**Background**

Schools, colleges and hobbyists learn robotics by building an arm, programming it and changing it. A seller of teaching kits wants a four-axis desktop servo arm with a parallel gripper for its range. It is used indoors on a bench, in lessons of an hour or two, and beginners handle it. Class sets are bought on price, so this is a cheap to middle-priced product. Repeatable play matters more than precision.

**Goals**

- Carry 283 g (10 oz) at 230 mm from the base's turning axis, for some seconds at a time, as in pick-and-place exercises.
- Reach 370 mm from that axis to the fingertips with the gripper empty.
- Turn at least 160° at each of the base, shoulder, elbow and wrist.
- Open the jaws at least 25 mm and grip with 9 N.
- Take commands from a computer over USB, with spare channels for servos that users add.
- Let users take the arm apart, repair it and alter it with hand tools.

**Constraints**

- Volume: 2,000 a year.
- Mass: at most 1 kg without the adapter.
- Supply: the seller's plug-in adapter, 6 V and 5 A (30 W), with a 5.5 × 2.1 mm barrel plug. A switch on the arm must cut the servos' power.
- Fixing: No. 4 wood screws into a bench. The fixed part covers at most 230 × 120 mm, switch included, cables and adapter plug left out.
- Users' own fingertips are held by M3 screws.
- Environment: dry rooms, 10 to 35 °C, some dust.
- The maker is a small robotics firm with an assembly bench and a general workshop. It can buy machined, cast, printed, extruded, pressed and moulded parts, sheet work, springs, finishing and assembled electronics from ordinary suppliers, and motors and fasteners from catalogues.

## Design

### What the payload asks of each joint

I allow 110 g for the hand, 240 g for the forearm with its servos and 65 g for the upper arm. The links are 146.1, 187.3 and 85.7 mm. The load sits 75 mm beyond the wrist, so it is 262 mm from the elbow.

| Joint and pose | Moment, N m | Stall torque, N m | Share |
|---|---|---|---|
| Wrist, hand level | 0.21 load + 0.05 hand = 0.26 | 0.40 | 65% |
| Elbow, forearm level, upper arm upright | 0.73 load + 0.25 hand + 0.12 forearm − 0.19 springs = 0.91 | 1.29 | 71% |
| Shoulder, same pose | 1.10 − 0.22 springs = 0.88 | 2.42 | 36% |
| Shoulder, stretched out with the load | 2.06 | 2.42 | 85% |

A standard servo of 0.4 to 0.6 N m can't hold the elbow, so that joint gets a large one and the shoulder a giant one. The base carries no weight about its axis. Half its 0.59 N m turns the loaded arm's 0.03 kg m² at about 10 rad/s².

### Where the motors sit

| Choice | Taken | Alternative | Why it loses |
|---|---|---|---|
| Drive | a servo at each joint | elbow servo in the base, with a linkage | spares the shoulder 0.110 × 9.81 × 0.131 = 0.14 N m, but adds rods and pivots |
| Motor | geared hobby servo | stepper with reducer | three of about 280 g use 840 g of the 1 kg |
| Joint | fork round the servo | arm on the horn alone | 6.8 N hangs 36 mm to one side: 0.25 N m of tilt on the output |
| Gripper | sliding jaws | pivoting fingers | on a 25 mm object, 40 mm fingers stand 18° open each and push it out |

### A turntable that wants to tip

In the loaded pose the arm tips the turntable with 1.08 N m. I don't want that on a servo's output, so the turntable runs on five beads at 38 mm radius. Between two beads the tipping arm is 38 × cos 36° = 31 mm. The weight of 9 N holds back 0.28 N m, and the centre screw pulls with the rest: 0.80 / 0.031 = 26 N. The base servo hangs under bosses in the shell, so this pull presses its lugs against them.

The spline socket is 0.6 mm deeper than the spline's end needs. The turntable therefore lands on the beads first.

### Forks, tube and one hole pattern

The small servo horn has its holes on a 16.7 mm circle. Every servo, C and L bracket repeats that circle with 2.3 mm holes and an 8 mm bore, so users can rearrange them.

Two C brackets, web to web, make the upper arm. One leg of each is screwed to a horn. The other turns on a 4-40 screw between polycarbonate discs, whose lock nut sets a little drag. The wrist is lighter and gets a small flanged ball bearing instead.

The forearm is a 12.7 × 0.9 mm tube on two turned hubs. An L bracket joins each hub to a servo bracket, and the elbow's torque passes through its one bend. At 1.9 mm thick, the stress at the first screw hole is at most (1,290 + 14 × 49) / (22.3 × 1.9² / 6) = 147 MPa with the springs' fullest pull, 76% of the sheet's yield. The other brackets' 1.52 mm sheet would bend twice as far here.

Two extension springs, linked end to end behind the upper arm, pull 3.9 N about 49 mm behind the elbow. That is the 0.19 N m in the table.

### Jaws that must not jam

A crank with two links draws both jaws along rails. Near the middle of the travel its leverage is poorest. With the crank's pins at 10 mm radius it would be 11.8 mm: 0.40 / 2 / 0.0118 = 17 N per jaw before friction. The pads sit 29 mm ahead of the links' pull, so the jaw tilts on its rails. I make it 21 mm long at the rear rail. At a friction of 0.3, which itself acts 10 mm off centre, each rail then pushes back with 29 / (21 − 0.3 × 10) = 1.6 times the grip, and the grip would be 17 / (1 + 2 × 0.3 × 1.6) = 8.7 N, short of 9 N. So the crank's pins sit at 9 mm radius: the leverage is 10.3 mm at its poorest, and the grip would be 0.20 / 0.0103 / 1.96 = 9.9 N. But the links also pull 11 mm above the pads, and the jaw is held down over 17.5 mm. That adds 2 × 0.3 × 11 / 17.5 = 0.38 to the 1.96 and leaves at most 8.3 N. The jaws still open 27 mm. The pads are toed in by 1.3° to offset the tilt.

### Materials and processes at 2,000 a year

| Pieces | Material | Process | What it asks of the shape |
|---|---|---|---|
| Base shell, turntable, jaws | ABS | injection moulding | draft, even walls |
| Beads, gripper body, links | acetal | injection moulding | slides well; springy enough for snap hooks and split pins |
| Crank | PA6-GF30 | injection moulding | a strong splined hub |
| Servo, C, L and switch brackets | 5052-H32, anodised | laser cut and bent | bend radius about the sheet's thickness; reliefs beside the ears |
| Carrier, adapter, friction discs | polycarbonate sheet | contour cut | holes smaller than the thickness are drilled |
| Hubs; tube | 6061-T6 | turned and drilled; sawn and drilled | one screw joins each hub to the tube |
| Springs | spring steel, zinc | coiled | eyes turn on sleeves |
| Jaw pads | NBR | die cut | flat, glued |

I expect this volume to pay for moulds where splines, rails and hooks would otherwise need much machining. The brackets are simple enough to need no tools of their own.

### Power, control and leads

The controller has 32 channels and the arm uses five. Holding the load takes about 2.2 A at the shoulder, 1.3 at the elbow, 0.5 at the wrist, 0.8 at a stalled gripper and 0.1 for the logic: 4.9 A. Leaning back with slack springs it would be 5.2 A. With the load at 230 mm a spring is always at least 55.5 mm long, so I have each wound 55 mm long, with 2 N of initial tension: 2 × 0.05 × (6 / 2.42 + 1.8 / 1.29) = 0.4 A less, or 4.8 A. The elbow then bears 1.10 − 0.10 = 1.00 N m, 78% of stall.

With 10 mm allowed for the bends over the servos' corners, a spring stretches to 137 mm and pulls 2 + 0.146 × (137 − 55) = 14 N. Its loops of 0.65 mm music wire then bear 14 × (1.09 × 16 × 5.7 / (π × 0.65³) + 4 / (π × 0.65²)) = 1,650 MPa. That is 72% of the wire's strength of about 2,300 MPa, and up to 75% is usual for a static load. For 100,000 strokes it is about half, which the loops reach at 10 N. How often they pass that has to be worked out, and the springs changed if it is often.

The jack's positive wire passes through the toggle switch. The shoulder takes 2.2 A in the rated pose, but stalled it can draw nearly all of the adapter's 5 A, and a servo plug and its header pins are rated at 3 A. So only its pulse wire goes there. Its red and black wires go to the board's two supply terminals, which have to carry the adapter's 5 A anyway.

The wrist's and gripper's leads run along the tube and join the elbow's in the gap over the elbow servo. All three then hang in two slack loops, one for the shoulder's travel and one for the base's. Extensions lengthen these three servos' 300 mm leads.

### Building and mending it

1. Base servo into the shell, then pins, beads and the turntable with its bracket.
2. Carrier with board, switch and jack.
3. Upper arm onto the shoulder pivot, forearm onto the elbow pivot.
4. Shoulder and elbow servos. Their horn screws go in before the lug screws, so the fork centres the servo.
5. Gripper and wrist, then plugs, the shoulder's two supply wires and ties, and the springs last.

With the springs off, the shoulder and elbow servos come out by their horn, centre and lug screws. The shoulder's supply wires come off with the two terminal screws. At the wrist the hand comes off first. The gripper's servo unsnaps once the crank's centre screw is out.

### Check against the brief

| Target | Result | Verdict |
|---|---|---|
| 283 g at 230 mm, for seconds | 262 mm, at most 71% of stall with the upper arm upright; at most 78% at the elbow when it leans back | met in torque; current, and heating over a lesson, to be tested |
| Reach 370 mm | 420 mm, with the jaws fully open | met |
| 160° at four joints | 180° each | met |
| Opening 25 mm | 27 mm at the toed-in tips | met |
| Grip 9 N | at most 8.3 N at stall where the leverage is poorest | missed at the friction assumed; the jaws need longer guides or a slipperier pairing |
| USB, spare channels | 27 spare, 16 of them on a bank that can take its own supply, as the adapter has no current left under load; the board's USB socket and circuit aren't drawn | channels met; USB to be tested |
| Hand tools | screws, snaps and ties; pads, inserts, the wrist's bearing and its post, and soldered wires stay put | met |
| Mass 1 kg | 879 g | met |
| 6 V, 5 A | 4.9 A with the upper arm upright, about 4.8 A leaning back | holding not shown, as the masses are estimated; both poses, and joints starting together, to be tested. Missed when the base turns at half torque: 4.9 + 0.6 = 5.5 A, so the controller must draw the load in first |
| Footprint 230 × 120 mm | 203 × 106 mm | met |
| M3 fingertips | two inserts in each finger | met |
| Barrel plug, switch, No. 4 screws | 5.5 × 2.1 mm socket, toggle in the positive wire, four tabs | met |
| 10 to 35 °C, some dust | no joint is sealed | to be tested |
| Low cost | | not costed |

Trade-offs and open points:

- Stretched out with the full load, the arm would draw about 8 A. The adapter can't hold it there, so wherever a loaded arm would draw over 5 A, the controller lets it go only with the jaws fully open, and keeps them open there.
- I take a third of stall as what a servo bears for good. All three arm joints exceed that with the load, so it must not be parked in the air. The controller lowers it and stops the pulses after 10 seconds, or sooner if the heating test asks for that.
- There are no brakes and no stops outside the servos. The controller must refuse commands that drive the arm into the bench or its own board. How hard a raised arm drops when switched off is to be tested before beginners use it.
- The springs bend over a servo's corner when the upper arm leans more than 17° forward or the elbow folds more than 20°. Wear there is still to be tested.
- A shoulder forced by hand to its stall torque twists the lower C bracket's web at up to 3 × 2,420 / (24.6 × 1.52²) = 128 MPa. The sheet yields in shear at about 110 MPa, so a hard shove may leave it bent. This bracket must change to 1.9 mm sheet, which brings 82 MPa; that isn't in the model yet.

### Next steps

1. Program the controller with its limits, work out how often the springs pass 10 N, and test the heating: the release waits for these.
2. Change the jaws' guides and the lower C bracket, then test grip, current, USB, the springs' wear, a raised arm's drop and running in dust at 10 and 35 °C on a first arm, and cost it, all before release.

design.py (build123d, millimetres) builds the pieces and their assembly, and ends with product, the parts list, where each made piece names the folder of its shop programs. Its other words: bodies: what moves as one, the first standing still; joins: how the copies of a body hold; joints: a tree, each at 0 in the pose drawn; loops: pins that close a linkage; springs: their two ends; cables: drawn only; order: each copy with the way it comes from, and how far; show: about six seconds of the product at work; stands: false if it is held, hung or bolted down; mounted: what a wall, door or bench holds; in_place: wound, tied or threaded where it sits; carries: the load of its use; yearly: how many are made in a year; spec: the ratings, loads, sizes and flows of such a product; drives: what moves each axis; tools: tool points with their payload. Part 1 of 3:

FILE: design.py
"""Desktop servo arm with four axes and a parallel gripper, bolted together from anodised brackets."""
import math
from collections import namedtuple

from build123d import *


# ---- Skeleton and pose
UPPER_ARM, FOREARM, HAND_LENGTH = 146.1, 187.3, 85.7
SHOULDER_ANGLE, ELBOW_ANGLE, WRIST_ANGLE = -1, -32, -6  # from upright, from square, from straight; forward and down are negative
CRANK_ANGLE, CRANK_OPEN, CRANK_SHUT = 48, 11, 109  # from the line along which the jaws slide
ELBOW_FOLDED = -75  # 15 degrees between the arms, one tooth of the spline off square

# ---- Sheet and the hole pattern that all brackets share
SHEET, BEND_R = 1.52, 1.6
L_SHEET, L_BEND_R = 1.9, 1.9  # an L bracket takes the elbow's whole torque through one bend
PLATE = 3  # polycarbonate
STRAP = 24.6  # width of the C and L brackets
PATTERN_D, PATTERN_BORE, PATTERN_HOLE = 16.7, 8, 2.3
PATTERN_R = PATTERN_D / 2
HOLE_4_40, HOLE_M3 = 3.1, 3.3

# ---- Servos: z is the output, z = 0 the underside of the lugs, and the long end lies toward +x
Servo = namedtuple("Servo", "length width corner axis down up top top_length top_width label boss_d boss_top lugs lug_t pitch_x pitch_y spline_d teeth spline_top")
STANDARD = Servo(40.6, 19.8, 1.5, 10.2, 26.6, 7.5, 10, 25, 17.4, -0.2, 13, 11, 53.4, 2.5, 48, 10, 5.8, 24, 14.8)  # HS-422
MEDIUM = Servo(39.8, 19.8, 1.5, 9.8, 27, 7.5, 10, 25, 17.4, -0.2, 13, 11, 53.4, 2.5, 48, 10, 5.8, 24, 14.8)  # HS-485HB
LARGE = Servo(59, 29, 3.5, 14.7, 37.5, 7, 10.5, 32, 26.6, 1, 14, 12.3, 74.5, 3, 67.4, 16.8, 5.8, 24, 15.4)  # HS-755HB
GIANT = Servo(66, 30, 2.5, 15.5, 40, 14.5, 17.6, 39, 19, -0.2, 18, 18.6, 84, 3.5, 75.6, 17.8, 8, 15, 23.7)  # HS-805BB
GIANT_STEP_X, GIANT_STEP = 35, 5.5  # its gear cover is lower over the motor
LUG_HOLE, LUG_SLOT, GUSSET_T, GUSSET_H = 4.4, 2.4, 1.2, 2
SEAM, LID, CASE_SCREW_IN, CASE_SCREW_HEAD = 0.25, 3, 2, (3.2, 1.4)
LEAD_HEIGHT, GROMMET, BIG_GROMMET = 4.5, (3.5, 4.4, 3), (3.5, 7, 6)  # where the lead leaves, above the servo's bottom
SPLINE_TOOTH, SPLINE_CREST_R, SPLINE_PILOT, SPLINE_PILOT_DEPTH, SPLINE_PRESS, SPLINE_LEAD_IN = 0.35, 0.15, 2, 10, 0.04, 0.5

Horn = namedtuple("Horn", "d t hub_d height web recess_d recess circle pilot")
SMALL_HORN = Horn(24, 2.4, 9, 4.4, 1.7, 6, 0.7, PATTERN_D, 1.7)
GIANT_HORN = Horn(38, 4.6, 13, 7, 2.5, 6.4, 1, 21.4, 2.3)

# ---- Servo brackets: floor, back wall and two ears. height is from the floor's underside to the servo's axis, room lies behind the servo
Holder = namedtuple("Holder", "servo height room patterns wall_length wall_over lip ear_beyond tab_y tab_holes")
SHOULDER_HOLDER = Holder(GIANT, 19.8, 2.1, 3, 62, 15, 12.3, 0, 15, (-1.5, 8.5))
ELBOW_HOLDER = Holder(LARGE, 19.7, 2.1, 3, 58, 13, 13.8, -0.4, 11, (0,))
WRIST_HOLDER = Holder(STANDARD, 15, 3.5, 2, 41, 10, 12.3, 1, 14, (-0.5, 9.5))
EAR_PLAY, EAR_OVER, RELIEF, TAB_HOLE, HOLDER_CORNER = 0.5, 4.5, 2.6, 3.7, 2

# ---- C brackets: across is the far side's stack between the servo bracket's wall and the leg
Fork = namedtuple("Fork", "holder horn across depth web_half horn_end horn_hole far_bore")
BEARING_D, BEARING_BORE, BEARING_W, BEARING_FLANGE_D, BEARING_FLANGE_T = 8, 3, 4, 9.5, 0.9  # F693ZZ
BEARING_PRESS = 0.01  # seat N7
POST_D, POST_L = 4.2, 3  # M3 standoff, clinched in the wrist bracket's wall, that carries the bearing
LOWER_FORK = Fork(SHOULDER_HOLDER, GIANT_HORN, PLATE, UPPER_ARM / 2, 24.5, 32, HOLE_4_40, PATTERN_BORE)
UPPER_FORK = Fork(ELBOW_HOLDER, SMALL_HORN, PLATE, UPPER_ARM / 2, 24.5, STRAP, PATTERN_HOLE, PATTERN_BORE)
WRIST_FORK = Fork(WRIST_HOLDER, SMALL_HORN, POST_L - SHEET + BEARING_FLANGE_T, 28, None, STRAP, PATTERN_HOLE, BEARING_D - BEARING_PRESS)
DISC_D, DISC_BORE, OUTER_DISC_T, DISC_NUT_PLAY = STRAP, 3, 2.4, 0.25

# ---- Base
SHELL_FOOT_D, SHELL_TOP_D, SHELL_H, SHELL_WALL, SHELL_EDGE_R, SHELL_BORE = 98.5, 92, 42, 2.5, 0.8, 19
TAB_CIRCLE, TAB_TIP, TAB_ROOT_W, TAB_TIP_W, TAB_T, TAB_EDGE_R, TAB_BORE, TAB_SLOT = 108, 60.5, 15, 8, 3, 0.5, 3.2, 4.4
NOTCH_W, NOTCH_H = 9.5, 4.5
BEADS, BEAD_D, BEAD_BAND_D, BEAD_BORE, BEAD_CIRCLE, BEAD_PLAY = 5, 6, 5.7, 1.8, 76, 0.25
PIN_D, PIN_L, PIN_PLAY = 1.59, 9.53, 0.2
BASE_LUG_Z, BOSS_D, BOSS_TIP_D, BOSS_TIP_H, BOSS_PILOT = 29, 6.5, 4.2, 1.5, 2.4
TABLE_D, TABLE_T, TABLE_HUB_D, TABLE_HUB_DROP, TABLE_HOLE_CIRCLE = 92, 3.5, 10, 3.4, 60
TABLE_HEAD_D, TABLE_HEAD_DEPTH, HORN_SCREW_ROOM, HORN_SCREW_HOLE, SPLINE_WEB = 4.8, 0.8, 5.6, 2.8, 1.3
TABLE_FLOAT = 0.6  # over the spline's end, more than servo, shell and beads stray together, so that the turntable comes down on the beads
DRAFT = 1

# ---- Forearm
TUBE_D, TUBE_WALL, TUBE_L, TUBE_HOLE_AT = 12.7, 0.9, 114.3, 8.5
HUB_D, HUB_FLANGE, HUB_COLLAR_D, HUB_SHOULDER, HUB_HEAD_D = 23, 1.5, 18, 2.8, 4.8
HUB_SPIGOT_D, HUB_SPIGOT_L, HUB_BORE, HUB_LEAD_IN = 10.7, 13, 4, 0.5
HUB_PILOT_D, HUB_PILOT_L, HUB_PILOT_LEAD_IN = PATTERN_BORE - 0.2, 1.5, 0.3  # centres the hub on its L bracket

# ---- Gripper: the origin lies on the crank's axis, at the height of the wrist axis; the fingers point to -x
CRANK_AHEAD = 45  # of the wrist axis
GRIP_W, GRIP_H, GRIP_CORNER, GRIP_BOLT_Y, GRIP_BOLT_Z = 68, 27, 3, 30.5, 10
GRIP_LUG_Z, GRIP_WALL, GRIP_BACK, GRIP_DRAFT = -7, 2, 2.5, 0.6
DECK_W, DECK_BORE, POCKET_END_DEPTH, POCKET_RIBS = 66, STANDARD.boss_d + 0.2, 5, (0, 28)
HOOK_T, HOOK_BARB, HOOK_RAMP, HOOK_PLAY, HOOK_WINDOW, END_HOOK_W, SIDE_HOOK_W = 1.1, 0.7, 2, 0.1, 2.3, 5.6, 3  # snap hooks under the servo's lugs
SHUT_OFF_DRAFT = 3  # of the hooks' sides, and of the mould's blades that lie along them
FRONT_SLOT, FRONT_SLOT_Z = (7, 1.5), -3
RAIL_X, REAR_RAIL_X, REAR_RAIL_GAP, RAIL_RISE, KEEPER_W, KEEPER_T, KEEPER_Y = -13, 3, 16, 1.5, 1.7, 1.5, (4, 23)
SLIDE_PLAY, SLIDE_ROOM, LAYER_PLAY, SWING_ROOM = 0.1, 0.3, 0.15, 53  # at faces that guide a jaw, at those that don't, between link and crank
JAW_TOP, JAW_BOTTOM, JAW_REAR, JAW_SLIDER_W, JAW_TONGUE_W = 8.6, -9.4, 4.5, 17.5, 9
JAW_RUNNER_W, JAW_RUNNER_X = 21, (-9, -3)  # the jaw is longest along the rear rail
FINGER_ROOT_X, FINGER_ROOT_W, FINGER_TIP_W = -18, 13, 4
FINGER_TOE = 1.3  # degrees inward, as far as a loaded jaw cocks on its rails
INSERT_D, INSERT_L, INSERT_BOSS_D, INSERT_SEATS = 4, 4, 7, ((-20.5, 10), (-32.5, 6))  # x, and height above the finger's face
PAD_L, PAD_H, PAD_T, PAD_BACK, PAD_CORNER = 22, 17, 1.5, 0.4, 0.8
CRANK_D, CRANK_T, CRANK_R, CRANK_HUB_D, CRANK_HUB_Z = 26, 2, 9, 9, 4.5  # hub
CRANK_BAR_W, CRANK_BAR_T = 6.4, 1  # the links bear on this bar, and the jaws' pins pass under the disc beside it
LINK_L, LINK_W, LINK_T, LINK_BOW, LINK_PLAY, LINK_CHAMFER = 16.7, 6.2, 2.3, 3.5, 0.2, 0.5
LINK_PIN_D, LINK_PIN_SLOT, LINK_HEAD_W, LINK_HEAD_TIP, LINK_HEAD_H = 3.5, 1.3, 4.3, 3.3, 2.1  # a split pin that snaps into the crank
JAW_PIN_D, JAW_PIN_H, JAW_BOSS_D, JAW_BOSS_H = 3, 2.7, 5.5, 0.8  # the boss lifts the link over the other jaw and the keepers

# ---- Carrier, switch panel and controller
CARRIER_X, CARRIER_W, CARRIER_CORNER, CARRIER_PLAY = (33, 154), 85, 3, 0.4
CARRIER_SLOT = (64, 10)  # for the base servo's lead
BOARD_X, BOARD_W, BOARD_L, BOARD_T, BOARD_HOLES, BOARD_HOLE = 123, 58.4, 76.2, 1.6, (50.8, 68.6), 3.2
STANDOFF_AF, STANDOFF_H = 6.35, 9.5
PANEL_X, PANEL_Y, PANEL_W, PANEL_H, PANEL_FOOT, PANEL_CORNER = 66, -40, 39, 23, 15, 3
PANEL_PITCH, PANEL_HOLE_Z, SWITCH_HOLE, JACK_HOLE = 12.4, 13.5, 6.2, 8.1
PANEL_BOLTS, PANEL_BOLT_Y = 25.4, 10
PIN_PITCH, HEADER_PIN, HEADER_STRIP, HEADER_UP, HEADER_DOWN = 2.54, 0.64, 2.5, 8.5, 2.9  # 0.1 inch pin headers
HEADER_X, HEADER_STEP, HEADER_CHANNELS, HEADER_HOLE = 22.5, 13.5, 4, 1
TERMINAL_AT, TERMINAL_PITCH = (0, 33), 3.5
PLUG, PIN_SOCKET = (7.8, 2.5, 14), 0.62  # three-pin servo plug
SWITCH_BUSH, SWITCH_BUSH_L, SWITCH_CASE, SWITCH_PIVOT, SWITCH_LEVER, SWITCH_TILT = 6, 8, (13.2, 7.9, 9.7), 6, 11, 12.5
SWITCH_TAGS, SWITCH_TAG = (-4.7, 0), (0.8, 2, 4.2)
JACK_BUSH, JACK_BUSH_L, JACK_BODY_D, JACK_BODY_L, JACK_TAGS = 8, 4.5, 10.5, 11, (-2, 4)
JACK_TAG = (0.6, 2.8, 8)

# ---- Springs and wires
SPRING_D, SPRING_WIRE, SPRING_COILS = 6.35, 0.65, 66
SPRING_PRELOAD = 2  # initial tension in N
SPRING_LOOP, SPRING_TWIST = 310, 45  # degrees: a loop's arc, which leaves a gap narrower than the wire, and its turn when linked to the other spring
SLEEVE = (3.1, 4, 7)  # a spring's eye turns on it, and the coil swings between the washers at its ends
WIRE_D, POWER_WIRE_D, SHRINK_D, SHRINK_L = 1.3, 2, 2.8, 15
TIE_W, TIE_T, TIE_HEAD, TIE_AT, TIE_LEADS_ANGLE = 2.5, 1, (3.6, 5, 3.5), 4.9, 20
BUNDLE_AT, BUNDLE_WAY = (69, 37, 111), (0.7, -0.1, -0.7)  # the tie on the leads that hang behind the upper arm
LANE_Y, LANE_PITCH, COUPLING_X = 24, 6.2, (30, 0)  # the leads, and the wrist's and gripper's plugs, in the gap over the elbow servo

# ---- Screws and nuts: diameter and pitch; head diameter and height; across flats and height
UNC_2, UNC_4 = (2.18, 0.454), (2.84, 0.635)
PAN_2, SOCKET_4, BUTTON_4, PAN_M3 = (4.2, 1.6), (4.65, 2.84), (5.4, 1.5), (5.6, 2.4)
NUT_2, NUT_4, LOCK_NUT_4, CAP_NUT_4, NUT_M3, LOCK_NUT_M3 = (4.76, 1.6), (6.35, 2.4), (6.35, 3.6), (6.35, 6.35), (5.5, 2.4), (5.5, 4)
WASHER_M3 = (3.2, 6, 0.5)  # ISO 7092
QUARTER, THREE_EIGHTHS, HALF_INCH, CAP_NUT_DEPTH = 6.35, 9.53, 12.7, 4.8


# ---- Sizes that follow from those above
def case_middle(servo):
    return servo.length / 2 - servo.axis


def horn_face(fork):
    """Height of the horn's outer face above the servo's lugs."""
    return fork.holder.servo.spline_top + fork.horn.web


def fork_half(fork):
    """Half the C bracket's outside width: it spans horn, servo, the bracket's wall and the far side's stack."""
    return (horn_face(fork) + fork.holder.servo.down + fork.holder.room + fork.across + 3 * SHEET) / 2


def lug_y(fork):
    return horn_face(fork) + SHEET - fork_half(fork)


def wall_y(fork):
    """Outer face of the servo bracket's back wall."""
    return fork_half(fork) - SHEET - fork.across


def pattern_xs(count):
    return [(k - (count - 1) / 2) * PATTERN_D for k in range(count)]


def lug_holes(servo):
    return [(case_middle(servo) + i * servo.pitch_x / 2, j * servo.pitch_y / 2) for i in (-1, 1) for j in (-1, 1)]


def lug_width(servo):
    return servo.width - 1.4


def jaw_pin_y(angle):
    a = math.radians(angle)
    return CRANK_R * math.cos(a) + math.sqrt(LINK_L**2 - (CRANK_R * math.sin(a)) ** 2)


PIN_Z = SHELL_H - PIN_D / 2
TABLE_Z = PIN_Z + BEAD_BAND_D / 2
TABLE_TOP = TABLE_Z + TABLE_T
TABLE_SOCKET = BASE_LUG_Z + MEDIUM.spline_top + TABLE_FLOAT - TABLE_Z  # the socket's floor, from the turntable's underside
DISC_STACK = PLATE + SHEET + OUTER_DISC_T
SHOULDER_X = -pattern_xs(SHOULDER_HOLDER.patterns)[0] - case_middle(GIANT)
SHOULDER_Z = TABLE_TOP + SHOULDER_HOLDER.height
TUBE_RISE = ELBOW_HOLDER.height - WRIST_HOLDER.height  # the tube and the wrist axis lie above the elbow axis
WRIST_AHEAD = math.sqrt(FOREARM**2 - TUBE_RISE**2)
ELBOW_PATTERN_X = case_middle(LARGE) + pattern_xs(ELBOW_HOLDER.patterns)[0]
WRIST_PATTERN_X = case_middle(STANDARD) + pattern_xs(WRIST_HOLDER.patterns)[-1]
L_LONG = (WRIST_AHEAD + ELBOW_PATTERN_X - WRIST_PATTERN_X - TUBE_L) / 2 - HUB_SHOULDER  # pattern to the short leg's outer face
L_SHORT = WRIST_HOLDER.height + L_SHEET
BACK_X = CRANK_AHEAD - WRIST_FORK.depth - PLATE  # the gripper's mounting face
DECK_Z = GRIP_LUG_Z + STANDARD.top
DECK_TOP = DECK_Z + GRIP_WALL
FRONT_X = -STANDARD.width / 2 - GRIP_WALL
TIP_X = CRANK_AHEAD - HAND_LENGTH
LINK_Z = JAW_TOP + JAW_BOSS_H
CRANK_Z = LINK_Z + LINK_T + LAYER_PLAY + CRANK_BAR_T
LINK_HEAD_Z = CRANK_Z + CRANK_T + SLIDE_PLAY - LINK_Z  # the barbs, from the link's underside
CRANK_SOCKET = GRIP_LUG_Z + STANDARD.spline_top - CRANK_Z  # the spline's end, from the disc's underside
HOOK_Z = GRIP_LUG_Z - HOOK_PLAY
JAW_PIN_Y = jaw_pin_y(CRANK_SHUT) - PAD_T  # from the finger's face
JAW_Y = jaw_pin_y(CRANK_ANGLE) - JAW_PIN_Y
INSERT_Z = (JAW_TOP + JAW_BOTTOM) / 2
CARRIER_TOP = TAB_T + PLATE
BUNDLE_T = 2 * PLUG[1] + WIRE_D + 0.3  # the wrist's lead between two plugs
TAB_XY = TAB_CIRCLE / 2 * math.cos(math.radians(45))
BOARD_BOLTS = [(i * BOARD_HOLES[0] / 2, j * BOARD_HOLES[1] / 2) for i in (-1, 1) for j in (-1, 1)]
HEADERS = [(i * HEADER_X, (1.5 - k) * HEADER_STEP) for i in (-1, 1) for k in range(4)]
HEADER_PINS = [(i * PIN_PITCH, ((HEADER_CHANNELS - 1) / 2 - k) * PIN_PITCH) for k in range(HEADER_CHANNELS) for i in (-1, 0, 1)]

# ---- Frames of the links, as they stand
SHOULDER = Pos(SHOULDER_X, 0, SHOULDER_Z)
UPPER = SHOULDER * Rot(0, SHOULDER_ANGLE, 0)
ELBOW = UPPER * Pos(0, 0, UPPER_ARM)
FORE = ELBOW * Rot(0, ELBOW_ANGLE, 0)
WRIST = FORE * Pos(-WRIST_AHEAD, 0, TUBE_RISE)
HAND = WRIST * Rot(0, WRIST_ANGLE, 0)
GRIP = HAND * Pos(-CRANK_AHEAD, 0, 0)
BOARD = Pos(BOARD_X, 0, CARRIER_TOP + STANDOFF_H)
PANEL = Pos(PANEL_X, PANEL_Y, CARRIER_TOP)
NEAR, FAR, OVER = Rot(90, 0, 0), Rot(-90, 0, 0), Rot(180, 0, 0)  # turn +z toward -y, +y and -z
ON_FLOOR = (Align.CENTER, Align.CENTER, Align.MIN)
HANGING = (Align.CENTER, Align.CENTER, Align.MAX)


def place(frame, x=0, y=0, z=0):
    return (frame * Pos(x, y, z)).position


def way(frame, x=0, y=0, z=0):
    return place(frame, x, y, z) - frame.position


# Each spring's eye turns on a sleeve, which a rear servo screw clamps between two washers behind the bracket's ear
EYE_DEPTH = SHEET + WASHER_M3[2] + SLEEVE[2] / 2
SPRING_LOW = place(SHOULDER, lug_holes(GIANT)[3][0], lug_y(LOWER_FORK) + EYE_DEPTH, lug_holes(GIANT)[3][1])
EYE_PLAY = (SPRING_D - SLEEVE[1]) / 2 - SPRING_WIRE  # taken up at the elbow, where the coil leans on the servo's corner
SPRING_HIGH = place(FORE, lug_holes(LARGE)[2][0] + EYE_PLAY, lug_y(UPPER_FORK) + EYE_DEPTH, lug_holes(LARGE)[2][1])
SPRING_WAY = (SPRING_HIGH - SPRING_LOW).normalized()
SPRING_BEHIND = SLEEVE[1] / 2 + SPRING_WIRE  # an eye's wire passes behind its sleeve
SPRING_L = SPRING_BEHIND + (SPRING_HIGH - SPRING_LOW).length / 2 + SPRING_WIRE  # over eye and loop
SPRING_FREE = 2 * (SPRING_D - SPRING_WIRE) + (SPRING_COILS + 1) * SPRING_WIRE  # wound close


# ---- Sketches that several pieces share
def pattern(circle=PATTERN_D, hole=PATTERN_HOLE, bore=PATTERN_BORE):
    with BuildSketch() as holes:
        Circle(bore / 2)
        with PolarLocations(circle / 2, 4):
            Circle(hole / 2)
    return holes.sketch


def spline(servo, press=0):
    """The servo's toothed output, and the sockets that fit it. The crests are round, so that they leave no sharp notch in a hub."""
    with BuildSketch() as teeth:
        turns = [((servo.spline_d - press) / 2 - SPLINE_CREST_R - SPLINE_TOOTH * (k % 2), math.pi * k / servo.teeth) for k in range(2 * servo.teeth)]
        Polygon(*[(r * math.cos(a), r * math.sin(a)) for r, a in turns], align=None)
        offset(amount=SPLINE_CREST_R)
    return teeth.sketch


def spline_mouth(servo):
    """The lead-in of a socket, from its mouth at z = 0."""
    tips = servo.spline_d / 2 - SPLINE_TOOTH - SPLINE_PRESS
    with BuildPart() as mouth:
        Cone(tips + SPLINE_LEAD_IN, tips, SPLINE_LEAD_IN, align=ON_FLOOR)
    return mouth.part


def bend_section(toward, sheet=SHEET, radius=BEND_R):
    """A right-angled bend of the sheet that starts at the origin, runs toward +1 or -1 and turns up."""
    with BuildSketch() as bend:
        with Locations((0, radius + sheet)):
            Circle(radius + sheet)
            Circle(radius, mode=Mode.SUBTRACT)
        Rectangle(radius + sheet, radius + sheet, align=(Align.MIN if toward > 0 else Align.MAX, Align.MIN), mode=Mode.INTERSECT)
    return bend.sketch


def flange_outline(width, length, corner):
    """A flange from the end of its bend at y = 0, with round corners at its free end."""
    with BuildSketch() as flange:
        Rectangle(width, length, align=(Align.CENTER, Align.MIN))
        fillet(flange.vertices().group_by(Axis.Y)[-1], corner)
    return flange.sketch


# ---- Base
def shell_room():
    """The hollow under the shell, with the bosses and the bulges under the beads left standing in it."""
    slope = (SHELL_FOOT_D - SHELL_TOP_D) / 2 / SHELL_H
    ceiling, foot = SHELL_H - SHELL_WALL, SHELL_FOOT_D / 2 - SHELL_WALL
    seat = BASE_LUG_Z + MEDIUM.lug_t
    with BuildPart() as room:
        Cone(foot, foot - slope * ceiling, ceiling, align=ON_FLOOR)
        fillet(room.edges().group_by(Axis.Z)[-1], SHELL_WALL / 2)
        with Locations((0, 0, PIN_Z)), PolarLocations(BEAD_CIRCLE / 2, BEADS, 180):
            Sphere(BEAD_D / 2 + BEAD_PLAY + 1.5, mode=Mode.SUBTRACT)
        with BuildSketch(Plane.XY.offset(seat)), Locations(*lug_holes(MEDIUM)):
            Circle(BOSS_D / 2)
        extrude(amount=ceiling - seat, taper=-DRAFT, mode=Mode.SUBTRACT)
        with Locations(*[(x, y, seat) for x, y in lug_holes(MEDIUM)]):
            Cylinder(BOSS_TIP_D / 2, BOSS_TIP_H, align=HANGING, mode=Mode.SUBTRACT)  # locates the servo's lug
        with BuildSketch(Plane.XY.offset(seat - BOSS_TIP_H)), Locations(*lug_holes(MEDIUM)):
            Circle(BOSS_PILOT / 2)
        extrude(amount=ceiling - seat + BOSS_TIP_H, taper=0.6)
    return room.part


def notch():
    """The lead's way out through the shell's foot."""
    with BuildSketch() as opening:
        Trapezoid(NOTCH_W, NOTCH_H, 87, align=(Align.CENTER, Align.MIN))
    return opening.sketch


def make_base_shell():
    with BuildPart() as shell:
        root = SHELL_FOOT_D / 2 - SHELL_WALL
        with BuildSketch() as tabs:
            with PolarLocations(0, 4, 45):
                Polygon((root, -TAB_ROOT_W / 2), (TAB_TIP, -TAB_TIP_W / 2), (TAB_TIP, TAB_TIP_W / 2), (root, TAB_ROOT_W / 2), align=None)
            fillet([v for v in tabs.vertices() if math.hypot(v.X, v.Y) > TAB_TIP], 1.5)
        extrude(amount=TAB_T, taper=DRAFT)
        fillet(shell.edges().group_by(Axis.Z)[-1], TAB_EDGE_R)
        Cone(SHELL_FOOT_D / 2, SHELL_TOP_D / 2, SHELL_H, align=ON_FLOOR)
        fillet(shell.edges().group_by(Axis.Z)[-1], SHELL_EDGE_R)
        with BuildSketch(), PolarLocations(TAB_CIRCLE / 2, 4, 45):
            SlotOverall(TAB_SLOT, TAB_BORE)
        extrude(amount=TAB_T, taper=-DRAFT, mode=Mode.SUBTRACT)
        add(shell_room(), mode=Mode.SUBTRACT)
        with Locations((0, 0, SHELL_H)):
            Hole(SHELL_BORE / 2, SHELL_WALL)
        with BuildSketch(Plane.YZ):
            add(notch())
        extrude(amount=SHELL_FOOT_D / 2, mode=Mode.SUBTRACT)
        with Locations((0, 0, PIN_Z)), PolarLocations(BEAD_CIRCLE / 2, BEADS, 180):  # pockets for the beads, slots for their pins
            Sphere(BEAD_D / 2 + BEAD_PLAY, mode=Mode.SUBTRACT)
            Cylinder(BEAD_D / 2 + BEAD_PLAY + 0.05, PIN_D, align=ON_FLOOR, mode=Mode.SUBTRACT)
            Box(PIN_L + 2 * BEAD_PLAY, PIN_D + PIN_PLAY, PIN_D, mode=Mode.SUBTRACT)
    return shell.part


def make_bead():
    with BuildPart() as bead:
        Sphere(BEAD_D / 2)
        Cylinder(BEAD_BAND_D / 2, BEAD_D + 1, mode=Mode.INTERSECT)  # a flat band, so that the turntable bears on a line
        Cylinder(BEAD_BORE / 2, BEAD_D, mode=Mode.SUBTRACT)
    return bead.part


def make_bead_pin():
    with BuildPart() as pin:
        Cylinder(PIN_D / 2, PIN_L)
        chamfer(pin.edges().filter_by(GeomType.CIRCLE), 0.15)
    return pin.part


def make_turntable():
    with BuildPart() as table:
        with BuildSketch():
            Circle(TABLE_D / 2)
        extrude(amount=TABLE_T, taper=DRAFT)
        fillet(table.edges().group_by(Axis.Z)[-1], SHELL_EDGE_R)
        with BuildSketch():
            Circle(TABLE_HUB_D / 2)
        extrude(amount=-TABLE_HUB_DROP, taper=DRAFT)
        fillet(table.edges().filter_by(GeomType.CIRCLE).filter_by_position(Axis.Z, 0, 0).sort_by(SortBy.RADIUS)[0], SHELL_EDGE_R)
        with BuildSketch(Plane.XY.offset(TABLE_SOCKET)):
            add(spline(MEDIUM, SPLINE_PRESS))
        extrude(amount=-TABLE_SOCKET - TABLE_HUB_DROP, mode=Mode.SUBTRACT)
        with Locations((0, 0, -TABLE_HUB_DROP)):
            add(spline_mouth(MEDIUM), mode=Mode.SUBTRACT)
        with BuildSketch(Plane.XY.offset(TABLE_SOCKET + SPLINE_WEB)):
            Circle(HORN_SCREW_ROOM / 2)
        extrude(amount=TABLE_T, mode=Mode.SUBTRACT)
        Hole(HORN_SCREW_HOLE / 2)
        with PolarLocations(PATTERN_R, 4):  # the bracket's screws, with their heads sunk in from below
            Hole(PATTERN_HOLE / 2)
            Cylinder(TABLE_HEAD_D / 2, TABLE_HEAD_DEPTH, align=ON_FLOOR, mode=Mode.SUBTRACT)
        with PolarLocations(TABLE_HOLE_CIRCLE / 2, 2):
            Hole(PATTERN_HOLE / 2)
    return table.part


# ---- Servo brackets: the origin lies under the middle of the servo's case
def ear_span(holder):
    """Middle and width of an ear."""
    inner, outer = holder.servo.length / 2 + EAR_PLAY, holder.servo.lugs / 2 + holder.ear_beyond
    return (inner + outer) / 2, outer - inner


def holder_floor(fork):
    holder, (ear_x, ear_w) = fork.holder, ear_span(fork.holder)
    ear_bend, wall_bend = lug_y(fork) + SHEET + BEND_R, wall_y(fork) - SHEET - BEND_R
    lip = ear_x - ear_w / 2 - RELIEF
    with BuildSketch() as floor:
        with Locations((0, ear_bend)):
            add(flange_outline(2 * ear_x + ear_w, holder.tab_y - ear_bend, HOLDER_CORNER))
            Rectangle(holder.wall_length, wall_bend - ear_bend, align=(Align.CENTER, Align.MIN))
            add(flange_outline(2 * lip, ear_bend + holder.lip, HOLDER_CORNER / 2), rotation=180)
            with Locations((-lip - RELIEF / 2, 0), (lip + RELIEF / 2, 0)):
                Circle(RELIEF / 2, mode=Mode.SUBTRACT)
        with Locations(*[(x, 0) for x in pattern_xs(holder.patterns)]):
            add(pattern(), mode=Mode.SUBTRACT)
        with Locations(*[(i * (ear_x - 0.5), y) for i in (-1, 1) for y in holder.tab_holes]):
            Circle(TAB_HOLE / 2, mode=Mode.SUBTRACT)
    return floor.sketch


def holder_wall(holder):
    axis = holder.height - SHEET - BEND_R
    with BuildSketch() as wall:
        add(flange_outline(holder.wall_length, axis + holder.wall_over, HOLDER_CORNER))
        with Locations((0, axis)), GridLocations(2 * case_middle(holder.servo), 0, 2, 1):
            Circle(HOLE_4_40 / 2, mode=Mode.SUBTRACT)
    return wall.sketch


def holder_ears(holder):
    axis, (ear_x, ear_w) = holder.height - SHEET - BEND_R, ear_span(holder)
    with BuildSketch() as ears:
        with GridLocations(2 * ear_x, 0, 2, 1):
            add(flange_outline(ear_w, axis + holder.servo.pitch_y / 2 + EAR_OVER, HOLDER_CORNER))
        with Locations((0, axis)), GridLocations(holder.servo.pitch_x, holder.servo.pitch_y, 2, 2):
            Circle(HOLE_M3 / 2, mode=Mode.SUBTRACT)
    return ears.sketch


def servo_bracket(fork):
    holder, (ear_x, ear_w), rise = fork.holder, ear_span(fork.holder), SHEET + BEND_R
    with BuildPart() as bracket:
        extrude(holder_floor(fork), amount=SHEET)
        with BuildSketch(Plane.YZ), Locations((wall_y(fork) - rise, 0)):
            add(bend_section(1))
        extrude(amount=holder.wall_length / 2, both=True)
        with BuildSketch(Plane.XZ.offset(-wall_y(fork))), Locations((0, rise)):
            add(holder_wall(holder))
        extrude(amount=SHEET)
        with BuildSketch(Plane.YZ.offset(-ear_x), Plane.YZ.offset(ear_x)), Locations((lug_y(fork) + rise, 0)):
            add(bend_section(-1))
        extrude(amount=ear_w / 2, both=True)
        with BuildSketch(Plane.XZ.offset(-lug_y(fork))), Locations((0, rise)):
            add(holder_ears(holder))
        extrude(amount=-SHEET)
    return bracket.part


def make_shoulder_bracket():
    return servo_bracket(LOWER_FORK)


def make_elbow_bracket():
    return servo_bracket(UPPER_FORK)


def make_wrist_bracket():
    with BuildPart() as bracket:
        add(servo_bracket(WRIST_FORK))
        with BuildSketch(Plane.XZ.offset(-wall_y(WRIST_FORK))), Locations((case_middle(STANDARD), WRIST_HOLDER.height)):  # for the bearing's post
            Circle(POST_D / 2)
        extrude(amount=SHEET, mode=Mode.SUBTRACT)
    return bracket.part


# ---- C and L brackets: the web's outer face lies on z = 0
def fork_line(fork, inset=0):
    """Corners (y, z) of the C bracket's section from axis to axis, on its outer face or inset from it."""
    half = fork_half(fork)
    if fork.web_half:
        mitre = inset * math.tan(math.radians(22.5))
        side = [(fork.web_half - mitre, inset), (half - inset, half - fork.web_half + mitre), (half - inset, fork.depth)]
    else:
        side = [(half - inset, inset), (half - inset, fork.depth)]
    return [(-y, z) for y, z in reversed(side)] + side


def c_bracket(fork):
    half = fork_half(fork)
    with BuildPart() as bracket:
        with BuildSketch(Plane.YZ):
            with BuildLine():
                FilletPolyline(*fork_line(fork), radius=BEND_R + SHEET)
                FilletPolyline(*fork_line(fork, SHEET), radius=BEND_R)
                for k in (0, -1):
                    Line(fork_line(fork)[k], fork_line(fork, SHEET)[k])
            make_face()
        extrude(amount=STRAP / 2, both=True)
        legs = ((half - SHEET, fork.horn_end, pattern(fork.horn.circle, fork.horn_hole)), (-half, STRAP, pattern(bore=fork.far_bore)))
        for offset, end, holes in legs:
            with BuildSketch(Plane.XZ.offset(offset)), Locations((0, fork.depth)):
                Circle(end / 2)
            extrude(amount=SHEET)
            with BuildSketch(Plane.XZ.offset(offset)), Locations((0, fork.depth)):
                add(holes)
            extrude(amount=SHEET, mode=Mode.SUBTRACT)
        extrude(pattern(), amount=SHEET, mode=Mode.SUBTRACT)
    return bracket.part


def make_lower_c_bracket():
    return c_bracket(LOWER_FORK)


def make_upper_c_bracket():
    return c_bracket(UPPER_FORK)


def make_wrist_c_bracket():
    return c_bracket(WRIST_FORK)


def l_leg(length):
    """One leg of the L bracket from the end of its bend at y = 0; length is from the other leg's outer face to the pattern."""
    reach = length - L_SHEET - L_BEND_R
    with BuildSketch() as leg:
        Rectangle(STRAP, reach, align=(Align.CENTER, Align.MIN))
        with Locations((0, reach)):
            Circle(STRAP / 2)
            add(pattern(), mode=Mode.SUBTRACT)
    return leg.sketch


def angle_bracket(width, foot, upright, sheet=SHEET, radius=BEND_R):
    """A foot along +y and an upright whose outer face lies on y = 0."""
    rise = sheet + radius
    with BuildPart() as bracket:
        with BuildSketch(), Locations((0, rise)):
            add(foot)
        extrude(amount=sheet)
        with BuildSketch(Plane.YZ), Locations((rise, 0)):
            add(bend_section(-1, sheet, radius))
        extrude(amount=width / 2, both=True)
        with BuildSketch(Plane.XZ), Locations((0, rise)):
            add(upright)
        extrude(amount=-sheet)
    return bracket.part


def make_l_bracket():
    return angle_bracket(STRAP, l_leg(L_LONG), l_leg(L_SHORT), L_SHEET, L_BEND_R)


def make_inner_friction_disc():
    """It rubs on the servo bracket's wall. The bore clears the pivot's plain nut."""
    with BuildPart() as disc:
        with BuildSketch():
            Circle(DISC_D / 2)
            Circle(PATTERN_BORE / 2, mode=Mode.SUBTRACT)
            with GridLocations(0, PATTERN_D, 1, 2):  # keyed to the leg by the nuts of the outer disc's screws
                RegularPolygon((NUT_2[0] + DISC_NUT_PLAY) / 2, 6, major_radius=False, mode=Mode.SUBTRACT)
        extrude(amount=PLATE)
    return disc.part


def make_outer_friction_disc():
    """It is bolted to the leg, turns on the pivot screw and rubs under the lock nut."""
    with BuildPart() as disc:
        with BuildSketch():
            Circle(DISC_D / 2)
            Circle(DISC_BORE / 2, mode=Mode.SUBTRACT)
            with GridLocations(0, PATTERN_D, 1, 2):
                Circle(PATTERN_HOLE / 2, mode=Mode.SUBTRACT)
        extrude(amount=OUTER_DISC_T)
    return disc.part


# ---- Forearm
def make_hub():
    end = HUB_SHOULDER + HUB_SPIGOT_L
    with BuildPart() as hub:
        with BuildSketch(Plane.XZ):
            Polygon((HUB_BORE / 2, 0), (HUB_D / 2, 0), (HUB_D / 2, HUB_FLANGE), (HUB_COLLAR_D / 2, HUB_FLANGE), (HUB_COLLAR_D / 2, HUB_SHOULDER),
                    (HUB_SPIGOT_D / 2, HUB_SHOULDER), (HUB_SPIGOT_D / 2, end - HUB_LEAD_IN), (HUB_SPIGOT_D / 2 - HUB_LEAD_IN, end), (HUB_BORE / 2, end), align=None)
        revolve(axis=Axis.Z)
        Cylinder(HUB_PILOT_D / 2, HUB_PILOT_L, align=HANGING)
        chamfer(hub.edges().group_by(Axis.Z)[0], HUB_PILOT_LEAD_IN)
        Hole(HUB_BORE / 2)
        with Locations((0, 0, HUB_SHOULDER)), PolarLocations(PATTERN_R, 4):
            CounterBoreHole(PATTERN_HOLE / 2, HUB_HEAD_D / 2, HUB_SHOULDER - HUB_FLANGE, HUB_SHOULDER)
        with BuildSketch(Plane.YZ), Locations((0, HUB_SHOULDER + TUBE_HOLE_AT)):  # tapped 4-40
            Circle(UNC_4[0] / 2)
        extrude(amount=HUB_D / 2, mode=Mode.SUBTRACT)
    return hub.part


def make_tube():
    with BuildPart() as tube:
        with BuildSketch():
            Circle(TUBE_D / 2)
            Circle(TUBE_D / 2 - TUBE_WALL, mode=Mode.SUBTRACT)
        extrude(amount=TUBE_L)
        with BuildSketch(Plane.YZ), Locations((0, TUBE_HOLE_AT), (0, TUBE_L - TUBE_HOLE_AT)):
            Circle(HOLE_4_40 / 2)
        extrude(amount=TUBE_D / 2, mode=Mode.SUBTRACT)
    return tube.part


def make_spring():
    r = (SPRING_D - SPRING_WIRE) / 2
    with BuildPart() as spring:
        with BuildSketch(Plane.XY.offset(2 * r)):
            Circle(SPRING_D / 2)
            Circle(SPRING_D / 2 - SPRING_WIRE, mode=Mode.SUBTRACT)
        extrude(amount=SPRING_L - 4 * r)
        for frame in (Pos(0, 0, SPRING_D / 2) * Rot(0, -90, 0), Pos(0, 0, SPRING_L - SPRING_D / 2) * Rot(0, 0, SPRING_TWIST) * Rot(0, 90, 0)):
            with BuildSketch(Plane(frame)) as wire, Locations((r, 0)):
                Circle(SPRING_WIRE / 2)
            revolve(axis=Axis(frame.position, way(frame, y=1)), revolution_arc=SPRING_LOOP)
            extrude(wire.sketch, amount=r)  # across to the end coil
    return spring.part


# ---- Gripper
def make_gripper_adapter():
    with BuildPart() as adapter:
        with BuildSketch():
            RectangleRounded(GRIP_H, GRIP_W, GRIP_CORNER)
            with GridLocations(2 * GRIP_BOLT_Z, 2 * GRIP_BOLT_Y, 2, 2):
                Circle(HOLE_4_40 / 2, mode=Mode.SUBTRACT)
            add(pattern(), mode=Mode.SUBTRACT)
        extrude(amount=PLATE)
    return adapter.part


def back_face(z):
    """The back plate's inner face, drafted both ways from the deck's underside."""
    return BACK_X - GRIP_BACK + abs(z - DECK_Z) * math.tan(math.radians(GRIP_DRAFT))


def keeper_windows():
    """Openings in the deck through which the mould forms the undersides of the keepers."""
    with BuildSketch() as windows:
        with Locations((back_face(DECK_Z) - KEEPER_W, 0)), GridLocations(0, sum(KEEPER_Y), 1, 2):
            Rectangle(KEEPER_W + 0.05, KEEPER_Y[1] - KEEPER_Y[0], align=(Align.MIN, Align.CENTER))
    return windows.sketch


def back_holes():
    """In the back plate: four bolts, and room for the heads of the adapter's screws."""
    with BuildSketch() as holes:
        with GridLocations(2 * GRIP_BOLT_Y, 2 * GRIP_BOLT_Z, 2, 2):
            Circle(HOLE_4_40 / 2)
        with GridLocations(PATTERN_D, 0, 2, 1):
            Circle(PAN_2[0] / 2 + 0.4)
    return holes.sketch


def hook_seats():
    """Each hook's width at its root, and its place at the edge of a lug, with +x away from the servo: one at the near lug's end, two beside the far lug."""
    end, side, far = case_middle(STANDARD) - STANDARD.lugs / 2 - HOOK_PLAY, lug_width(STANDARD) / 2 + HOOK_PLAY, (DECK_W - SIDE_HOOK_W) / 2
    return [(END_HOOK_W, Pos(0, end) * Rot(0, 0, -90)), (SIDE_HOOK_W, Pos(side, far)), (SIDE_HOOK_W, Pos(-side, far) * Rot(0, 0, 180))]


def hook(width):
    lean, tip = (DECK_Z - HOOK_Z) * math.tan(math.radians(GRIP_DRAFT)), HOOK_Z - HOOK_RAMP
    with BuildPart() as arm:
        with BuildSketch(Plane.XY.offset(DECK_Z)):
            Rectangle(4 * HOOK_T, width)
        extrude(amount=tip - DECK_Z, taper=SHUT_OFF_DRAFT)
        with BuildSketch(Plane.XZ):
            Polygon((lean, DECK_Z), (0, HOOK_Z), (-HOOK_BARB, HOOK_Z), (-HOOK_BARB, HOOK_Z - 0.3), (0.1, tip), (HOOK_T - lean / 2, tip), (HOOK_T + lean, DECK_Z), align=None)
        extrude(amount=width, both=True, mode=Mode.INTERSECT)
    return arm.part


def hook_windows(into_hook=0):
    """Openings in the deck through which the mould forms the hooks' barbs."""
    with BuildSketch() as windows:
        for width, seat in hook_seats():
            with Locations(seat * Pos((DECK_Z - HOOK_Z) * math.tan(math.radians(GRIP_DRAFT)) + into_hook, 0)):
                Rectangle(HOOK_WINDOW + into_hook, width, align=(Align.MAX, Align.CENTER))
    return windows.sketch


def front_slot():
    with BuildSketch() as slot, Locations((0, FRONT_SLOT_Z)):
        SlotOverall(*FRONT_SLOT)
    return slot.sketch


def make_gripper_body():
    """The servo goes in from below until its crown meets the deck and the hooks close under its lugs."""
    inner, half, under, far = back_face(DECK_Z), STANDARD.width / 2, JAW_TOP - KEEPER_T, STANDARD.length - STANDARD.axis
    with BuildPart() as body:
        with BuildSketch(Plane.XZ):  # back plate
            Polygon((BACK_X, -GRIP_H / 2), (BACK_X, GRIP_H / 2), (back_face(GRIP_H / 2), GRIP_H / 2), (inner, DECK_Z), (back_face(-GRIP_H / 2), -GRIP_H / 2), align=None)
        extrude(amount=GRIP_W / 2, both=True)
        with BuildSketch(Plane.YZ):
            RectangleRounded(GRIP_W, GRIP_H, GRIP_CORNER)
            with Locations((0, JAW_TOP)):  # the crank and the links swing over its middle
                Trapezoid(SWING_ROOM, GRIP_H / 2, 93, align=(Align.CENTER, Align.MIN), mode=Mode.SUBTRACT)
        extrude(amount=BACK_X, mode=Mode.INTERSECT)
        with Locations((RAIL_X - 1, 0, DECK_Z)):
            Box(BACK_X - RAIL_X + 1, DECK_W, GRIP_WALL, align=(Align.MIN, Align.CENTER, Align.MIN))  # deck
        with BuildSketch(Plane.XY.offset(DECK_Z)):  # front rail, and the rear rail on both sides of the crank's hub
            with Locations((RAIL_X, 0)):
                Rectangle(GRIP_WALL, DECK_W, align=(Align.MAX, Align.CENTER))
            with Locations((REAR_RAIL_X, 0)):
                Rectangle(GRIP_WALL, DECK_W, align=(Align.MIN, Align.CENTER))
                Rectangle(GRIP_WALL, REAR_RAIL_GAP, align=(Align.MIN, Align.CENTER), mode=Mode.SUBTRACT)
        extrude(amount=GRIP_WALL + RAIL_RISE, taper=GRIP_DRAFT)
        with BuildSketch(Plane.XY.offset(DECK_Z)):  # front wall and ribs, which take the servo's torque
            with Locations((-half, -DECK_W / 2)):
                Rectangle(GRIP_WALL, DECK_W / 2 + POCKET_RIBS[-1] + GRIP_WALL / 2, align=(Align.MAX, Align.MIN))
            with Locations(*[(half, y) for y in POCKET_RIBS]):
                Rectangle(BACK_X - half - 1, GRIP_WALL, align=(Align.MIN, Align.CENTER))
        extrude(amount=JAW_BOTTOM - DECK_Z, taper=GRIP_DRAFT)
        with BuildSketch(Plane.XY.offset(DECK_Z)):  # the pocket's ends stop short of the windows
            with Locations((-inner, -STANDARD.axis)):
                Rectangle(2 * inner - KEEPER_W, GRIP_WALL, align=(Align.MIN, Align.MAX))
            with Locations((0, far)):
                Rectangle(lug_width(STANDARD) - 2 * HOOK_WINDOW - 2, GRIP_WALL, align=(Align.CENTER, Align.MIN))
        extrude(amount=-POCKET_END_DEPTH, taper=GRIP_DRAFT)
        for width, seat in hook_seats():
            add(seat * hook(width))
        with BuildSketch(Plane.XY.offset(DECK_Z)):
            Circle(DECK_BORE / 2)
            add(keeper_windows())
            add(hook_windows())
        extrude(amount=under - DECK_Z, mode=Mode.SUBTRACT)
        with BuildSketch(Plane.XZ.offset(KEEPER_Y[0]), Plane.XZ.offset(-KEEPER_Y[1])):  # keepers over the jaws' tongues
            Polygon((inner, DECK_Z), (BACK_X, DECK_Z), (BACK_X, JAW_TOP), (inner - KEEPER_W, JAW_TOP), (inner - KEEPER_W, under), (2 * inner - back_face(under), under), align=None)
        extrude(amount=KEEPER_Y[1] - KEEPER_Y[0])
        with BuildSketch(Plane.YZ.offset(BACK_X)):
            add(back_holes())
        extrude(amount=-GRIP_BACK, mode=Mode.SUBTRACT)
        with BuildSketch(Plane.YZ.offset(-half)):
            add(front_slot())
        extrude(amount=-GRIP_WALL, mode=Mode.SUBTRACT)
    return body.part


def make_left_jaw():
    """The finger's root lies on y = 0, and the jaw opens toward +y. It is guided by the two rails' facing sides."""
    under, groove_top = DECK_TOP + SLIDE_PLAY, DECK_TOP + RAIL_RISE + SLIDE_ROOM
    front, rear = (RAIL_X - GRIP_WALL - SLIDE_ROOM, RAIL_X + SLIDE_PLAY), (REAR_RAIL_X - SLIDE_PLAY, REAR_RAIL_X + GRIP_WALL + SLIDE_ROOM)
    lip, heel, tongue_x, tongue_top = DECK_Z - SLIDE_PLAY, FRONT_X - SLIDE_ROOM, back_face(DECK_Z) - SLIDE_ROOM, JAW_TOP - KEEPER_T - SLIDE_PLAY
    step_x, floor, roof, ledge = tongue_x - KEEPER_W, JAW_BOTTOM + GRIP_WALL, JAW_TOP - GRIP_WALL, lip - GRIP_WALL
    with BuildPart() as jaw:
        with BuildSketch(Plane.XZ):  # finger, channel round the front rail, slider with its groove, and tongue
            Polygon((TIP_X, JAW_BOTTOM), (heel, JAW_BOTTOM), (heel, lip), (front[0], lip), (front[0], groove_top), (front[1], groove_top), (front[1], under),
                    (rear[0], under), (rear[0], groove_top), (rear[1], groove_top), (rear[1], under),
                    (tongue_x, under), (tongue_x, tongue_top), (step_x, tongue_top), (step_x, JAW_TOP + 1), (TIP_X, JAW_TOP + 1), align=None)
        extrude(amount=-JAW_RUNNER_W, taper=GRIP_DRAFT)
        with BuildSketch(Plane.XY.offset(JAW_TOP)):  # the finger's wedge, and the slider's outline
            Polygon((TIP_X - 1, 0), (BACK_X, 0), (BACK_X, JAW_TONGUE_W), (JAW_REAR + 0.5, JAW_TONGUE_W), (JAW_REAR, JAW_RUNNER_W), (JAW_RUNNER_X[1], JAW_RUNNER_W),
                    (JAW_RUNNER_X[0], JAW_SLIDER_W), (FINGER_ROOT_X + 0.5, JAW_SLIDER_W), (FINGER_ROOT_X, FINGER_ROOT_W), (TIP_X, FINGER_TIP_W), align=None)
            with Locations((0, -PAD_T)):
                Circle(CRANK_HUB_D / 2 + 0.5, mode=Mode.SUBTRACT)
        extrude(amount=JAW_BOTTOM - JAW_TOP, mode=Mode.INTERSECT)
        with BuildSketch(Plane.XY.offset(JAW_TOP)):  # the pad's seat
            Polygon((TIP_X, 0), (TIP_X, (TIP_X - FINGER_ROOT_X) * math.tan(math.radians(FINGER_TOE))), (FINGER_ROOT_X, 0), align=None)
        extrude(amount=JAW_BOTTOM - JAW_TOP)
        with BuildSketch(Plane.XZ.offset(-FINGER_ROOT_W)), Locations((FINGER_ROOT_X, ledge)):  # beyond the finger only the channel goes on
            Rectangle(-FINGER_ROOT_X, GRIP_H, align=(Align.MIN, Align.MAX))
        extrude(amount=-JAW_SLIDER_W, taper=-GRIP_DRAFT, mode=Mode.SUBTRACT)
        with BuildSketch(Plane.XZ.offset(-GRIP_WALL)):  # the finger is hollow from outside
            Polygon((TIP_X + GRIP_WALL, floor), (heel - GRIP_WALL, floor), (heel - GRIP_WALL, ledge - 0.3), (FINGER_ROOT_X - 0.3, ledge - 0.3), (FINGER_ROOT_X - 0.3, roof), (TIP_X + GRIP_WALL, roof), align=None)
        extrude(amount=-JAW_SLIDER_W, taper=-GRIP_DRAFT, mode=Mode.SUBTRACT)
        for x, height in INSERT_SEATS:
            with BuildSketch(Plane.XZ.offset(-height)), Locations((x, INSERT_Z)):
                Circle(INSERT_BOSS_D / 2)
            extrude(amount=height - 1, taper=-GRIP_DRAFT)
            with BuildSketch(Plane.XZ.offset(-height)), Locations((x, INSERT_Z)):
                Circle(INSERT_D / 2)
            extrude(amount=height - 1.5, taper=GRIP_DRAFT, mode=Mode.SUBTRACT)
        with Locations((0, JAW_PIN_Y, JAW_TOP)):
            Cylinder(JAW_BOSS_D / 2, JAW_BOSS_H, align=ON_FLOOR)
            Cylinder(JAW_PIN_D / 2, JAW_BOSS_H + JAW_PIN_H, align=ON_FLOOR)
        chamfer(jaw.edges().group_by(Axis.Z)[-1], 0.3)
    return jaw.part


def make_right_jaw():
    return mirror(make_left_jaw(), Plane.XZ)


def make_jaw_pad():
    with BuildPart() as pad:
        with BuildSketch():
            RectangleRounded(PAD_L, PAD_H, PAD_CORNER)
        extrude(amount=PAD_T)
    return pad.part


def make_crank():
    with BuildPart() as crank:
        with BuildSketch():
            Circle(CRANK_D / 2)
        extrude(amount=CRANK_T)
        with BuildSketch():
            SlotOverall(CRANK_D - 0.4, CRANK_BAR_W)
        extrude(amount=-CRANK_BAR_T)
        with PolarLocations(CRANK_R, 2):
            Hole((LINK_PIN_D + LINK_PLAY) / 2)
        with BuildSketch():
            Circle(CRANK_HUB_D / 2)
        extrude(amount=CRANK_HUB_Z - CRANK_Z, taper=GRIP_DRAFT)
        with BuildSketch(Plane.XY.offset(CRANK_SOCKET)):
            add(spline(STANDARD, SPLINE_PRESS))
        extrude(amount=-CRANK_Z, mode=Mode.SUBTRACT)
        with Locations((0, 0, CRANK_HUB_Z - CRANK_Z)):
            add(spline_mouth(STANDARD), mode=Mode.SUBTRACT)
        with BuildSketch(Plane.XY.offset(CRANK_SOCKET + SPLINE_WEB)):
            Circle(HORN_SCREW_ROOM / 2 - 0.2)
        extrude(amount=CRANK_Z, taper=-GRIP_DRAFT, mode=Mode.SUBTRACT)
        Hole(HORN_SCREW_HOLE / 2)
    return crank.part


def make_link():
    """From its pin in the crank, at the origin, to its eye on the jaw; it bows round the crank's hub."""
    with BuildPart() as link:
        with BuildSketch():
            SlotArc(Edge.make_three_point_arc((0, 0), (LINK_L / 2, -LINK_BOW), (LINK_L, 0)), LINK_W)
            with Locations((LINK_L, 0)):
                Circle((JAW_PIN_D + LINK_PLAY) / 2, mode=Mode.SUBTRACT)
        extrude(amount=LINK_T)
        chamfer(link.edges().group_by(Axis.Z)[0], LINK_CHAMFER)
        with Locations((0, 0, LINK_T)):
            Cylinder(LINK_PIN_D / 2, LINK_HEAD_Z - LINK_T, align=ON_FLOOR)
        with BuildSketch(Plane.XY.offset(LINK_HEAD_Z)):  # the head is oval, so that it passes the crank's hole when the slot closes
            Ellipse(LINK_PIN_D / 2 + 0.05, LINK_HEAD_W / 2)
        with BuildSketch(Plane.XY.offset(LINK_HEAD_Z + LINK_HEAD_H)):
            Circle(LINK_HEAD_TIP / 2)
        loft()
        with BuildSketch(Plane.XY.offset(LINK_T)):  # the slot lies along the link's pull
            Rectangle(LINK_W, LINK_PIN_SLOT - 0.1)
        extrude(amount=LINK_HEAD_Z + LINK_HEAD_H, taper=-GRIP_DRAFT, mode=Mode.SUBTRACT)
    return link.part

# ---- Carrier, switch panel and controller
def carrier_outline():
    with BuildSketch() as outline:
        with Locations((sum(CARRIER_X) / 2, 0)):
            RectangleRounded(CARRIER_X[1] - CARRIER_X[0], CARRIER_W, CARRIER_CORNER)
        Circle(SHELL_FOOT_D / 2 + CARRIER_PLAY, mode=Mode.SUBTRACT)
        SlotOverall(2 * CARRIER_SLOT[0], CARRIER_SLOT[1], mode=Mode.SUBTRACT)
        with Locations((TAB_XY, -TAB_XY), (TAB_XY, TAB_XY)):
            Circle(TAB_BORE / 2, mode=Mode.SUBTRACT)
        with Locations(*[(BOARD_X + x, y) for x, y in BOARD_BOLTS], *[(PANEL_X + i * PANEL_BOLTS / 2, PANEL_Y + PANEL_BOLT_Y) for i in (-1, 1)]):
            Circle(HOLE_4_40 / 2, mode=Mode.SUBTRACT)
    return outline.sketch


def make_carrier():
    with BuildPart() as carrier:
        extrude(carrier_outline(), amount=PLATE)
    return carrier.part


def panel_foot():
    with BuildSketch() as foot:
        add(flange_outline(PANEL_W, PANEL_FOOT - SHEET - BEND_R, PANEL_CORNER))
        with Locations((0, PANEL_BOLT_Y - SHEET - BEND_R)), GridLocations(PANEL_BOLTS, 0, 2, 1):
            Circle(HOLE_4_40 / 2, mode=Mode.SUBTRACT)
    return foot.sketch


def panel_face():
    with BuildSketch() as face:
        add(flange_outline(PANEL_W, PANEL_H - SHEET - BEND_R, PANEL_CORNER))
        for k, hole in ((-1, SWITCH_HOLE), (0, SWITCH_HOLE), (1, JACK_HOLE)):
            with Locations((k * PANEL_PITCH, PANEL_HOLE_Z - SHEET - BEND_R)):
                Circle(hole / 2, mode=Mode.SUBTRACT)
    return face.sketch


def make_switch_bracket():
    return angle_bracket(PANEL_W, panel_foot(), panel_face())


def make_controller_board():
    with BuildPart() as board:
        with BuildSketch():
            Rectangle(BOARD_W, BOARD_L)
            with Locations(*BOARD_BOLTS):
                Circle(BOARD_HOLE / 2, mode=Mode.SUBTRACT)
            with Locations(*HEADERS), Locations(*HEADER_PINS):
                Circle(HEADER_HOLE / 2, mode=Mode.SUBTRACT)
        extrude(amount=BOARD_T)
    return board.part


# ---- Bought: servos and horns
def servo_case(servo):
    middle, far, inset = case_middle(servo), servo.length - servo.axis, CASE_SCREW_IN + servo.corner / 4
    with BuildPart() as case:
        with BuildSketch(Plane.XY.offset(-servo.down)), Locations((middle, 0)):
            RectangleRounded(servo.length, servo.width, servo.corner)
        extrude(amount=servo.down + servo.up)
        fillet(case.edges().group_by(Axis.Z)[-1] + case.edges().group_by(Axis.Z)[0], 0.6)
        if servo is GIANT:
            with Locations((GIANT_STEP_X, 0, servo.up)):
                Box(servo.length, servo.length, GIANT_STEP, align=(Align.MIN, Align.CENTER, Align.MAX), mode=Mode.SUBTRACT)
        else:
            with Locations((far - servo.width / 3 - 1, 0, servo.up)):  # over the first gear's pin
                Cylinder(servo.width / 4, 0.4, align=ON_FLOOR)
        with BuildSketch(Plane.XY.offset(LID - servo.down), Plane.XY.offset(-LID)), Locations((middle, 0)):  # seams of lid, body and gear cover
            Rectangle(servo.length + 1, servo.width + 1)
            RectangleRounded(servo.length - 2 * SEAM, servo.width - 2 * SEAM, servo.corner, mode=Mode.SUBTRACT)
        extrude(amount=SEAM, mode=Mode.SUBTRACT)
        with BuildSketch(), Locations((middle, 0)):
            RectangleRounded(servo.lugs, lug_width(servo), servo.corner)
            with GridLocations(servo.pitch_x, servo.pitch_y, 2, 2):
                Circle(LUG_HOLE / 2, mode=Mode.SUBTRACT)
            with GridLocations(servo.lugs, servo.pitch_y, 2, 2):
                Rectangle(servo.lugs - servo.pitch_x, LUG_SLOT, mode=Mode.SUBTRACT)
        extrude(amount=servo.lug_t)
        with BuildSketch(Plane.XZ), Locations((middle, servo.lug_t)):  # gussets
            Polygon((-servo.lugs / 2 + 1, 0), (servo.lugs / 2 - 1, 0), (servo.length / 2, GUSSET_H), (-servo.length / 2, GUSSET_H), align=None)
        extrude(amount=GUSSET_T / 2, both=True)
        foot = servo.up - GIANT_STEP * (servo is GIANT)
        with BuildSketch(Plane.XY.offset(foot)) as crown:  # the raised room over the gears
            Rectangle(servo.top_length, servo.top_width, align=(Align.MIN, Align.CENTER))
            fillet(crown.vertices().group_by(Axis.X)[-1], servo.corner)
            Circle(servo.top_width / 2)
        extrude(amount=servo.top - foot, taper=3)
        with BuildSketch(Plane.XY.offset(servo.top)), Locations((servo.top_length - 1.5, 0)):  # the label's field, raised or sunk
            RectangleRounded(servo.top_length / 2, servo.top_width - 2.5, 1, align=(Align.MAX, Align.CENTER))
        extrude(amount=servo.label, mode=Mode.ADD if servo.label > 0 else Mode.SUBTRACT)
        with Locations((0, 0, servo.up)):
            Cylinder(servo.boss_d / 2, servo.boss_top - servo.up, align=ON_FLOOR)
        with Locations((0, 0, servo.boss_top)):
            Hole(servo.spline_d / 2 + 0.05, servo.boss_top - 2)
        with Locations((-servo.axis, 0, LEAD_HEIGHT - servo.down)):
            Box(*(BIG_GROMMET if servo in (LARGE, GIANT) else GROMMET), align=(Align.MAX, Align.CENTER, Align.CENTER))
        with Locations((middle, 0, -servo.down)), GridLocations(servo.length - 2 * inset, servo.width - 2 * inset, 2, 2):  # the case screws, in the lid's open corners
            Cylinder(inset + 0.7, CASE_SCREW_HEAD[1] + 0.3, align=ON_FLOOR, mode=Mode.SUBTRACT)
            with Locations((0, 0, 0.3)):
                Cylinder(CASE_SCREW_HEAD[0] / 2, CASE_SCREW_HEAD[1], align=ON_FLOOR)
            for turn in (0, 90):
                Box(2, 0.5, CASE_SCREW_HEAD[1], rotation=(0, 0, turn), align=ON_FLOOR, mode=Mode.SUBTRACT)
    return case.part


def servo_output(servo):
    with BuildPart() as output:
        with Locations((0, 0, 2)):
            Cylinder(servo.spline_d / 2, servo.boss_top - 2, align=ON_FLOOR)
        with BuildSketch(Plane.XY.offset(servo.boss_top)):
            add(spline(servo))
        extrude(amount=servo.spline_top - servo.boss_top)
        with Locations((0, 0, servo.spline_top)):
            Hole(SPLINE_PILOT / 2, SPLINE_PILOT_DEPTH)
    return output.part
